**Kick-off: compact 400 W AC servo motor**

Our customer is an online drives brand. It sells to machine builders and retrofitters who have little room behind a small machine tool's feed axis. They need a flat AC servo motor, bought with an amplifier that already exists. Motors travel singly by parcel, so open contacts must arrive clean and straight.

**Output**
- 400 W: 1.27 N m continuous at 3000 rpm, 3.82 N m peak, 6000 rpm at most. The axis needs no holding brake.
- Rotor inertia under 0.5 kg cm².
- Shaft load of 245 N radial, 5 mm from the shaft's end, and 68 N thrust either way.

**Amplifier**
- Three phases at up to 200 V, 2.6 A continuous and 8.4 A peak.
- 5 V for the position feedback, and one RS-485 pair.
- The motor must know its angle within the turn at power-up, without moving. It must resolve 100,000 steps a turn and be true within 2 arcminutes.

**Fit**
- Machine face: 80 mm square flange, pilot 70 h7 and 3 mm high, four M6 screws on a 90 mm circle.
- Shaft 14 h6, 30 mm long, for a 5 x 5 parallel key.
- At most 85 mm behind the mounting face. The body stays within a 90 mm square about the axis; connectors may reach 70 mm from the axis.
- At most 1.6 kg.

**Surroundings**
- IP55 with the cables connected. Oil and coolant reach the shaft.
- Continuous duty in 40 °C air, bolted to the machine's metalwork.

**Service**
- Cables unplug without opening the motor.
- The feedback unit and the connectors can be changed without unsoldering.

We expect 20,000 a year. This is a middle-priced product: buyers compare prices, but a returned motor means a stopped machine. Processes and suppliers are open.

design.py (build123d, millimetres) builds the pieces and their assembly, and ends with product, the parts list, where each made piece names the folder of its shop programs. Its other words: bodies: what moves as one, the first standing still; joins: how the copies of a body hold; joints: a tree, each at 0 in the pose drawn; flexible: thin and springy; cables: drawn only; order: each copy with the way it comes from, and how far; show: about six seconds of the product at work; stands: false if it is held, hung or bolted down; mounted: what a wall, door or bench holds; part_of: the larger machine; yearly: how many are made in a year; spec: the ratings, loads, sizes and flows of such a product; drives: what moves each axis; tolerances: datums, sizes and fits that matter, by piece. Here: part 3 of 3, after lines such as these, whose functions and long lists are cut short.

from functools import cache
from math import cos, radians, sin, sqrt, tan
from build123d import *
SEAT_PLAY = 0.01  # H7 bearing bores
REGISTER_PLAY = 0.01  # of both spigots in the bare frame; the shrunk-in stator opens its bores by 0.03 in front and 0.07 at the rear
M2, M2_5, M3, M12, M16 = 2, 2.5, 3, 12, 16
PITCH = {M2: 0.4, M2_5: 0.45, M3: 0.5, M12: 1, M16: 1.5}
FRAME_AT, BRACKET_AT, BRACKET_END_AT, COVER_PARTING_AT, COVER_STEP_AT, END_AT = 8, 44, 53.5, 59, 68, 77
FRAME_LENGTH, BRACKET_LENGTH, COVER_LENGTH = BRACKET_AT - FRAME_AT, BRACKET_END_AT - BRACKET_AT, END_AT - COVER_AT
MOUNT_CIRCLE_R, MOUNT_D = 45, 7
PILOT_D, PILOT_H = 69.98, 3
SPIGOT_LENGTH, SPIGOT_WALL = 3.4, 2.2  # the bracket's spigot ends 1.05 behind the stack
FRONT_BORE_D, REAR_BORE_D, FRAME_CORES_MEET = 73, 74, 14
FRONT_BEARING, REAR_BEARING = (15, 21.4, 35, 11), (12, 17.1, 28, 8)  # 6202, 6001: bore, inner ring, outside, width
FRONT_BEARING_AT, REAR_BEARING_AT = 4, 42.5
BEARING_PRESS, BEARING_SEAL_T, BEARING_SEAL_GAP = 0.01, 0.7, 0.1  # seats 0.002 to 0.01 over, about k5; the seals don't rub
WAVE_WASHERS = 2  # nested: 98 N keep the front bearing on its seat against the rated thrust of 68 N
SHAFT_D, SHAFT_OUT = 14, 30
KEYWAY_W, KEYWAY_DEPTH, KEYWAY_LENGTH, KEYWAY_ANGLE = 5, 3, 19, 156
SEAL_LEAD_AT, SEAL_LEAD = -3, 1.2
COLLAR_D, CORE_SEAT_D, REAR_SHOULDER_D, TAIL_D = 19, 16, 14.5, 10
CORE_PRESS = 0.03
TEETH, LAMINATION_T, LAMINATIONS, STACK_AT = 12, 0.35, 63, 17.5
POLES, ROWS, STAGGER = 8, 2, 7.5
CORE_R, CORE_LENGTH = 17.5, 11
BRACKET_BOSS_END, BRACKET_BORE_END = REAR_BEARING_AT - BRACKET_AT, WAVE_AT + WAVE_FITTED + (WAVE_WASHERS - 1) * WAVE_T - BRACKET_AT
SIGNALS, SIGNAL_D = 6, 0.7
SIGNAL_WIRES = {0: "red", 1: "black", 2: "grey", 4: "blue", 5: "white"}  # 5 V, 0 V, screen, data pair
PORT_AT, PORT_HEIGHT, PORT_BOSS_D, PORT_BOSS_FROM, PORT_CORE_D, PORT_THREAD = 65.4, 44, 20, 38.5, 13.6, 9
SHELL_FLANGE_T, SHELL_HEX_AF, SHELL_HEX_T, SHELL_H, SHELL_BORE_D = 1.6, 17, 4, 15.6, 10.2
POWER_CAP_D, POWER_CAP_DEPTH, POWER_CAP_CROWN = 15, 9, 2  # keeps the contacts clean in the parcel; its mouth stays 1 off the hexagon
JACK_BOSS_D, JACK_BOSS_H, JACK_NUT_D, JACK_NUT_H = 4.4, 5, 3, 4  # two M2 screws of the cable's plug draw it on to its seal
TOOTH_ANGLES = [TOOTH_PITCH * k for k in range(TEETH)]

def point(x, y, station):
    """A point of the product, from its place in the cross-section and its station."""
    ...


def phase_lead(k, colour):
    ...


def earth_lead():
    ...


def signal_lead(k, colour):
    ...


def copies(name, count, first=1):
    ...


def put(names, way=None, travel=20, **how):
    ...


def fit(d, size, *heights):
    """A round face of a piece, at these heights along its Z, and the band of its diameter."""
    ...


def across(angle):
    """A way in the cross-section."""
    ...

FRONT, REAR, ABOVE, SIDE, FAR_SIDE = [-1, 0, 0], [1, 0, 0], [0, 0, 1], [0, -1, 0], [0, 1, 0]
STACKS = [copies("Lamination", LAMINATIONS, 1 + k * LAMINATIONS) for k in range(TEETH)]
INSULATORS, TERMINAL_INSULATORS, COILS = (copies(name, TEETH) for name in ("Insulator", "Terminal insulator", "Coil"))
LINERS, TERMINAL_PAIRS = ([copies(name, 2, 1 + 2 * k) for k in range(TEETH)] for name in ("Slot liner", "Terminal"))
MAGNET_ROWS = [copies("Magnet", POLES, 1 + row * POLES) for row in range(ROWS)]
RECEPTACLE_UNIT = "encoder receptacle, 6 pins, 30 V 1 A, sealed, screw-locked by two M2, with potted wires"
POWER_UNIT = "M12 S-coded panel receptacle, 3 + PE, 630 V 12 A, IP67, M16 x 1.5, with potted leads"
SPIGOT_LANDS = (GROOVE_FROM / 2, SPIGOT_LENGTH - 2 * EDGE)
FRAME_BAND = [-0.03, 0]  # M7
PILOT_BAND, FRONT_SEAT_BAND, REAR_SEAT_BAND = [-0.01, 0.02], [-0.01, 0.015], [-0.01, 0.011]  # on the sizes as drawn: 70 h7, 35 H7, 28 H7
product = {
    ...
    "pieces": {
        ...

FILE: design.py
        "Jack nut": {"bought": RECEPTACLE_UNIT, "material": "brass C360", "finish": "brass", "grams": 0.15,
                     "threads": [{"male": False, "d": M2, "pitch": PITCH[M2], "from": [0, 0, 0], "to": [0, 0, -JACK_NUT_H]}]},
        "Plug seal": {"bought": RECEPTACLE_UNIT, "material": "rubber NBR", "finish": "black rubber", "grams": 0.07},
        "Power receptacle": {"bought": POWER_UNIT, "material": "brass C360", "finish": "chrome", "grams": 18,
                             "threads": [{"male": True, "d": M16, "pitch": PITCH[M16], "from": [0, 0, 0], "to": [0, 0, -PORT_THREAD]},
                                         # for the cap, and then for the machine's cable
                                         {"male": True, "d": M12, "pitch": PITCH[M12], "from": [0, 0, SHELL_FLANGE_T + SHELL_HEX_T], "to": [0, 0, SHELL_H]}]},
        "Power insert": {"bought": POWER_UNIT, "material": "PA6-GF30 V0", "finish": "black plastic", "grams": 1.9},
        "Power contact": {"bought": POWER_UNIT, "material": "brass C260", "finish": "brass", "grams": 0.25},
        "Earth contact": {"bought": POWER_UNIT, "material": "brass C260", "finish": "brass", "grams": 0.27},
        "Port O-ring": {"bought": f"ORING {M16}x1", "material": "rubber NBR", "finish": "black rubber"},
        "Power cap": {"bought": "plastic screw cap M12 x 1, for a receptacle with an outside thread", "finish": "black plastic", "grams": 1.1,
                      "threads": [{"male": False, "d": M12, "pitch": PITCH[M12], "from": [0, 0, -POWER_CAP_DEPTH], "to": [0, 0, 0]}]},
        "Receptacle screw": {"bought": "ISO7045 M2x6", "finish": "zinc steel"},
    },
    "bodies": {
        "stator": ["Front flange-1"],
        "rotor": ["Shaft-1", *copies("Rotor core", ROWS), *copies("Magnet", ROWS * POLES), "Magnet band-1", "Front bearing inner ring-1",
                  "Rear bearing inner ring-1", "Circlip-1", "Disc hub-1", "Code disc-1", "Hub washer-1", "Hub screw-1"],
    },
    "joints": [{"name": "shaft", "type": "hinge", "on": "stator", "moves": "rotor", "at": point(0, 0, 0), "axis": REAR}],
    "drives": [{"joint": "shaft", "by": ["Coil-1", "Magnet-1"], "rated": 1.27, "peak": 3.82, "speed": 36000, "brake": False}],
    "joins": [
        *[[a, b, "glue"] for stack in STACKS for a, b in zip(stack, stack[1:])],  # bonding varnish
        [STACKS[0][LAMINATIONS // 2], "Frame-1", "press"],
        *[[COILS[k], piece, "tie"] for k in range(TEETH) for piece in (INSULATORS[k], TERMINAL_INSULATORS[k])],
        *[[insulator, pin, "overmould"] for insulator, pins in zip(TERMINAL_INSULATORS, TERMINAL_PAIRS) for pin in pins],
        *[[pin, piece, "solder"] for coil, pins in zip(COILS, TERMINAL_PAIRS) for pin in pins for piece in (coil, "Connection board-1")],
        *[[piece, "Connection board-1", "solder"] for piece in ("Phase header-1", *copies("Header pin", 3))],
        ["Phase plug-1", "Phase header-1", "snap"],
        *[[piece, "Stator resin-1", "glue"] for piece in COILS + [stack[0] for stack in STACKS]],
        *[[core, "Shaft-1", "press"] for core in copies("Rotor core", ROWS)],
        *[[magnet, core, "glue"] for core, row in zip(copies("Rotor core", ROWS), MAGNET_ROWS) for magnet in row],
        ["Magnet band-1", "Magnet-1", "tie"],
        ["Front bearing inner ring-1", "Shaft-1", "press"],
        ["Rear bearing inner ring-1", "Shaft-1", "press"],
        ["Circlip-1", "Shaft-1", "snap"],
        ["Lip seal-1", "Seal cover-1", "press"],
        *[[dowel, "Frame-1", "press"] for dowel in copies("Dowel", 2)],
        *[[dowel, "Encoder base-1", "press"] for dowel in copies("Board dowel", 2)],
        ["Code disc-1", "Disc hub-1", "glue"],
        ["Light shield-1", "Encoder base-1", "glue"],
        ["LED-1", "Light shield-1", "glue"],
        ["LED flex-1", "LED-1", "solder"],
        ["LED flex-1", "Flex socket-1", "clamp"],
        ["Flex socket-1", "Encoder board-1", "solder"],
        ["Encoder socket-1", "Encoder board-1", "solder"],
        ["Encoder plug-1", "Encoder socket-1", "press"],  # its friction lock
        ["Power insert-1", "Power receptacle-1", "press"],  # by the connector's maker
        ["Cap-1", "Receptacle-1", "press"],
        ["Cover gasket-1", "Encoder cover-1", "glue"],  # self-adhesive, as are the rating plate, its film and the top label
        ["Rating plate-1", "Frame-1", "glue"],
        ["Plate film-1", "Rating plate-1", "glue"],
        ["Top label-1", "Rear bracket-1", "glue"],
    ],
    # Rails, all from the amplifier in its cabinet, which also holds the fuses and the stop circuit (torque off, phases shorted):
    #   three phases, 200 V, 2.6 A rated and 8.4 A peak: power contacts (12 A), 0.5 mm2 leads for 600 V, phase plug (8.5 A),
    #     connection board, terminals, coils in star
    #   earth: the leading contact, 0.5 mm2 lead, ring terminal under its own screw and toothed washer on the rear bracket;
    #     bare joint faces carry it on to the frame, the flange and both covers
    #   5 V 0.15 A, 0 V and one RS-485 pair, on a connector of their own: signal contacts 1, 2, 5 and 6, plug, encoder board;
    #     contact 3 takes the cable's screen, through the board and one of its posts, to the housing
    #   LED, 30 mA at the most: from the encoder board through its flat cable.
    #   There is no brake or fan; the encoder's processor reports its temperature.
    "cables": [
        *[phase_lead(*wire) for wire in enumerate(("red", "white", "blue"))],
        earth_lead(),
        *[signal_lead(*wire) for wire in SIGNAL_WIRES.items()],
    ],
    "order": [
        {"group": "stator", "steps": [  # a collet closes the segments on a mandrel, and holds them until the resin has cured
            *[step for k, angle in enumerate(TOOTH_ANGLES) for step in (
                {"group": f"bobbin end {k + 1}", "steps": [put(TERMINAL_PAIRS[k]), put(TERMINAL_INSULATORS[k], FRONT, 4)]},  # in the mould
                {"group": f"tooth {k + 1}", "steps": [
                    put(STACKS[k][0]), *[put(name, REAR, 2) for name in STACKS[k][1:]],  # stacked, gauged and bonded in the die
                    put(INSULATORS[k], FRONT, 4), put(f"@bobbin end {k + 1}", REAR, 4),
                    put(LINERS[k][0], across(angle + 90), 8), put(LINERS[k][1], across(angle - 90), 8), put(COILS[k], in_place="wound")]},
                put(f"@tooth {k + 1}", across(angle) if k else None, 20))],
            {"group": "ring board", "steps": [put("Connection board-1"), put(["Phase header-1", *copies("Header pin", 3)], REAR, 5)]},
            put("@ring board", REAR, 10), put("Stator resin-1", in_place="poured")]},
        {"group": "rotor", "steps": [
            put("Shaft-1"), put("Rotor core-1", REAR, 50), put("Rotor core-2", REAR, 40),
            put(MAGNET_ROWS[0], FRONT, 15), put(MAGNET_ROWS[1], REAR, 15), put("Magnet band-1", in_place="wound"),
            put(["Rear bearing inner ring-1", "Rear bearing outer ring-1"], REAR, 25)]},
        {"group": "seal", "steps": [put("Seal cover-1"), put("Lip seal-1", REAR, 8)]},
        *[{"group": f"seal screw {k}", "steps": [put(f"Seal cover screw-{k}"), put(f"Spring washer-{k}", REAR, 8)]} for k in (1, 2, 3)],

        {"group": "flange", "steps": [  # on the press, away from the stator; a sleeve backs the inner ring while the shaft goes in
            put("Front flange-1"), put("Front O-ring-1", REAR, 10), put(["Front bearing inner ring-1", "Front bearing outer ring-1"], FRONT, 20),
            put("@rotor", REAR, 50), put("Circlip-1", FRONT, 40),
            put("Seal cover O-ring-1", FRONT, 35), put("@seal", FRONT, 40), *[put(f"@seal screw {k}", FRONT, 12) for k in (1, 2, 3)]]},
        {"group": "bracket", "steps": [
            put("Rear bracket-1"), put("Rear O-ring-1", FRONT, 10), *[put(name, FRONT, 15) for name in reversed(copies("Wave washer", WAVE_WASHERS))]]},
        {"group": "base", "steps": [put("Encoder base-1"), put(copies("Board dowel", 2), REAR, 6)]},
        {"group": "lamp", "steps": [put("LED-1"), put("LED flex-1", FRONT, 3)]},
        {"group": "optics", "steps": [put("Light shield-1"), put("@lamp", FRONT, 15)]},
        {"group": "board", "steps": [put("Encoder board-1"), put(["Encoder socket-1", "Flex socket-1"], REAR, 5)]},
        {"group": "connector", "steps": [
            put(["Receptacle-1", *copies("Signal contact", SIGNALS), *copies("Jack nut", 2), "Plug seal-1"]), put("Receptacle gasket-1", [0, 0, -1], 6)]},
        {"group": "power connector", "steps": [
            put(["Power receptacle-1", "Power insert-1", *copies("Power contact", 3), "Earth contact-1"]), put("Port O-ring-1", SIDE, 12)]},
        {"group": "cover", "steps": [  # each receptacle's wires go in first, with their plug and lug already on
            put("Encoder cover-1"), put("@connector", ABOVE, 10), put(copies("Receptacle screw", 2), ABOVE),
            put("@power connector", FAR_SIDE, 12), put("Cover gasket-1", FRONT, 5)]},
        put("@stator"), put("Frame-1", FRONT, 45),  # the shrinking fixture clocks the phase header to the frame's dowel hole
        put("Dowel-1", FRONT, 6), put("Dowel-2", REAR, 6), put("@bracket", REAR, 30),
        put("@flange", FRONT, 60),  # lowered on a guide bar, screwed into the shaft's tail through the bracket, that keeps the magnets off the teeth
        put(copies("Tie screw", 4), REAR, 55),
        put("@base", REAR), put("Lead clip-1", REAR), put(copies("Base screw", 3), REAR), put("@optics", REAR),
        put("Disc hub-1", REAR, 10), put("Hub washer-1", REAR, 5), put("Hub screw-1", REAR, 10),
        put("Code disc-1", REAR, 10),  # nudged under a camera, with the shaft turning, until its tracks run true within 0.003; then its glue is cured by light
        put("@board", REAR, 10), put(copies("Board screw", 3), REAR, 10),  # the LED's cable is held aside, and then clamped in its socket from above
        put("Earth lug-1", REAR), put("Earth washer-1", REAR), put("Earth screw-1", REAR),  # with the cover held up on its top edge
        put(["Phase plug-1", *copies("Crimp contact", 3)], REAR, 10), put("Encoder plug-1", ABOVE, 6),  # then, with the cover 15 off, the clip is bent shut round the phase leads
        put("@cover", REAR, 30), put(copies("Cover screw", 4), REAR, 25), put("Cap-1", ABOVE), put("Power cap-1", FAR_SIDE),
        put("Rating plate-1", SIDE, 5), put("Plate film-1", SIDE, 5), put("Top label-1", ABOVE, 5),
    ],
    "tolerances": {
        "Frame": {"features": fit(FRONT_BORE_D, FRAME_BAND, SPIGOT_LENGTH) + fit(REAR_BORE_D, FRAME_BAND, FRAME_LENGTH / 2)},
        "Front flange": {"features": fit(FRONT_BORE_D - REGISTER_PLAY, [-0.01, 0.01], *(FRAME_AT + z for z in SPIGOT_LANDS))
                         + fit(PILOT_D, PILOT_BAND, -PILOT_H / 2)
                         + fit(FRONT_BEARING[2] + SEAT_PLAY, FRONT_SEAT_BAND, FRONT_BEARING_AT + FRONT_BEARING[3] / 2)},
        "Rear bracket": {"features": fit(REAR_BORE_D - REGISTER_PLAY, [0, 0.02], *(-z for z in SPIGOT_LANDS))
                         + fit(REAR_BEARING[2] + SEAT_PLAY, REAR_SEAT_BAND, BRACKET_BOSS_END + REAR_BEARING[3] / 2)},
        "Shaft": {"features": fit(CORE_SEAT_D + CORE_PRESS, "js5", STACK_AT + CORE_LENGTH)
                  + fit(SHAFT_D, "h6", (KEYWAY_LENGTH - SHAFT_OUT + SEAL_LEAD_AT) / 2)
                  + fit(FRONT_BEARING[0] + BEARING_PRESS, "h5", FRONT_BEARING_AT + FRONT_BEARING[3] / 2)
                  + fit(REAR_BEARING[0] + BEARING_PRESS, "h5", REAR_BEARING_AT + REAR_BEARING[3] / 2)},
    },
    "show": [
        {"move": {"shaft": -90}, "seconds": 0.6}, {"move": {"shaft": -180}, "seconds": 0.6}, {"move": {"shaft": -360}, "seconds": 0.8},
        {"move": {"shaft": -1440}, "seconds": 2, "steady": True}, {"move": {"shaft": 0}, "seconds": 2},
    ],
    "spec": {
        "grams": 1400, "volts": 200, "watts": 400, "ip": 55,
        "mates": [["Front flange-1", f"PCD {2 * MOUNT_CIRCLE_R}"]],
        "loads": [{"on": "Shaft-1", "newtons": 245, "way": [0, 0, -1], "at": point(0, 0, 5 - SHAFT_OUT)},
                  {"on": "Shaft-1", "newtons": 68, "way": REAR, "at": point(0, 0, -SHAFT_OUT)},
                  {"joint": "shaft", "newton_metres": 3.82}],
    },
}
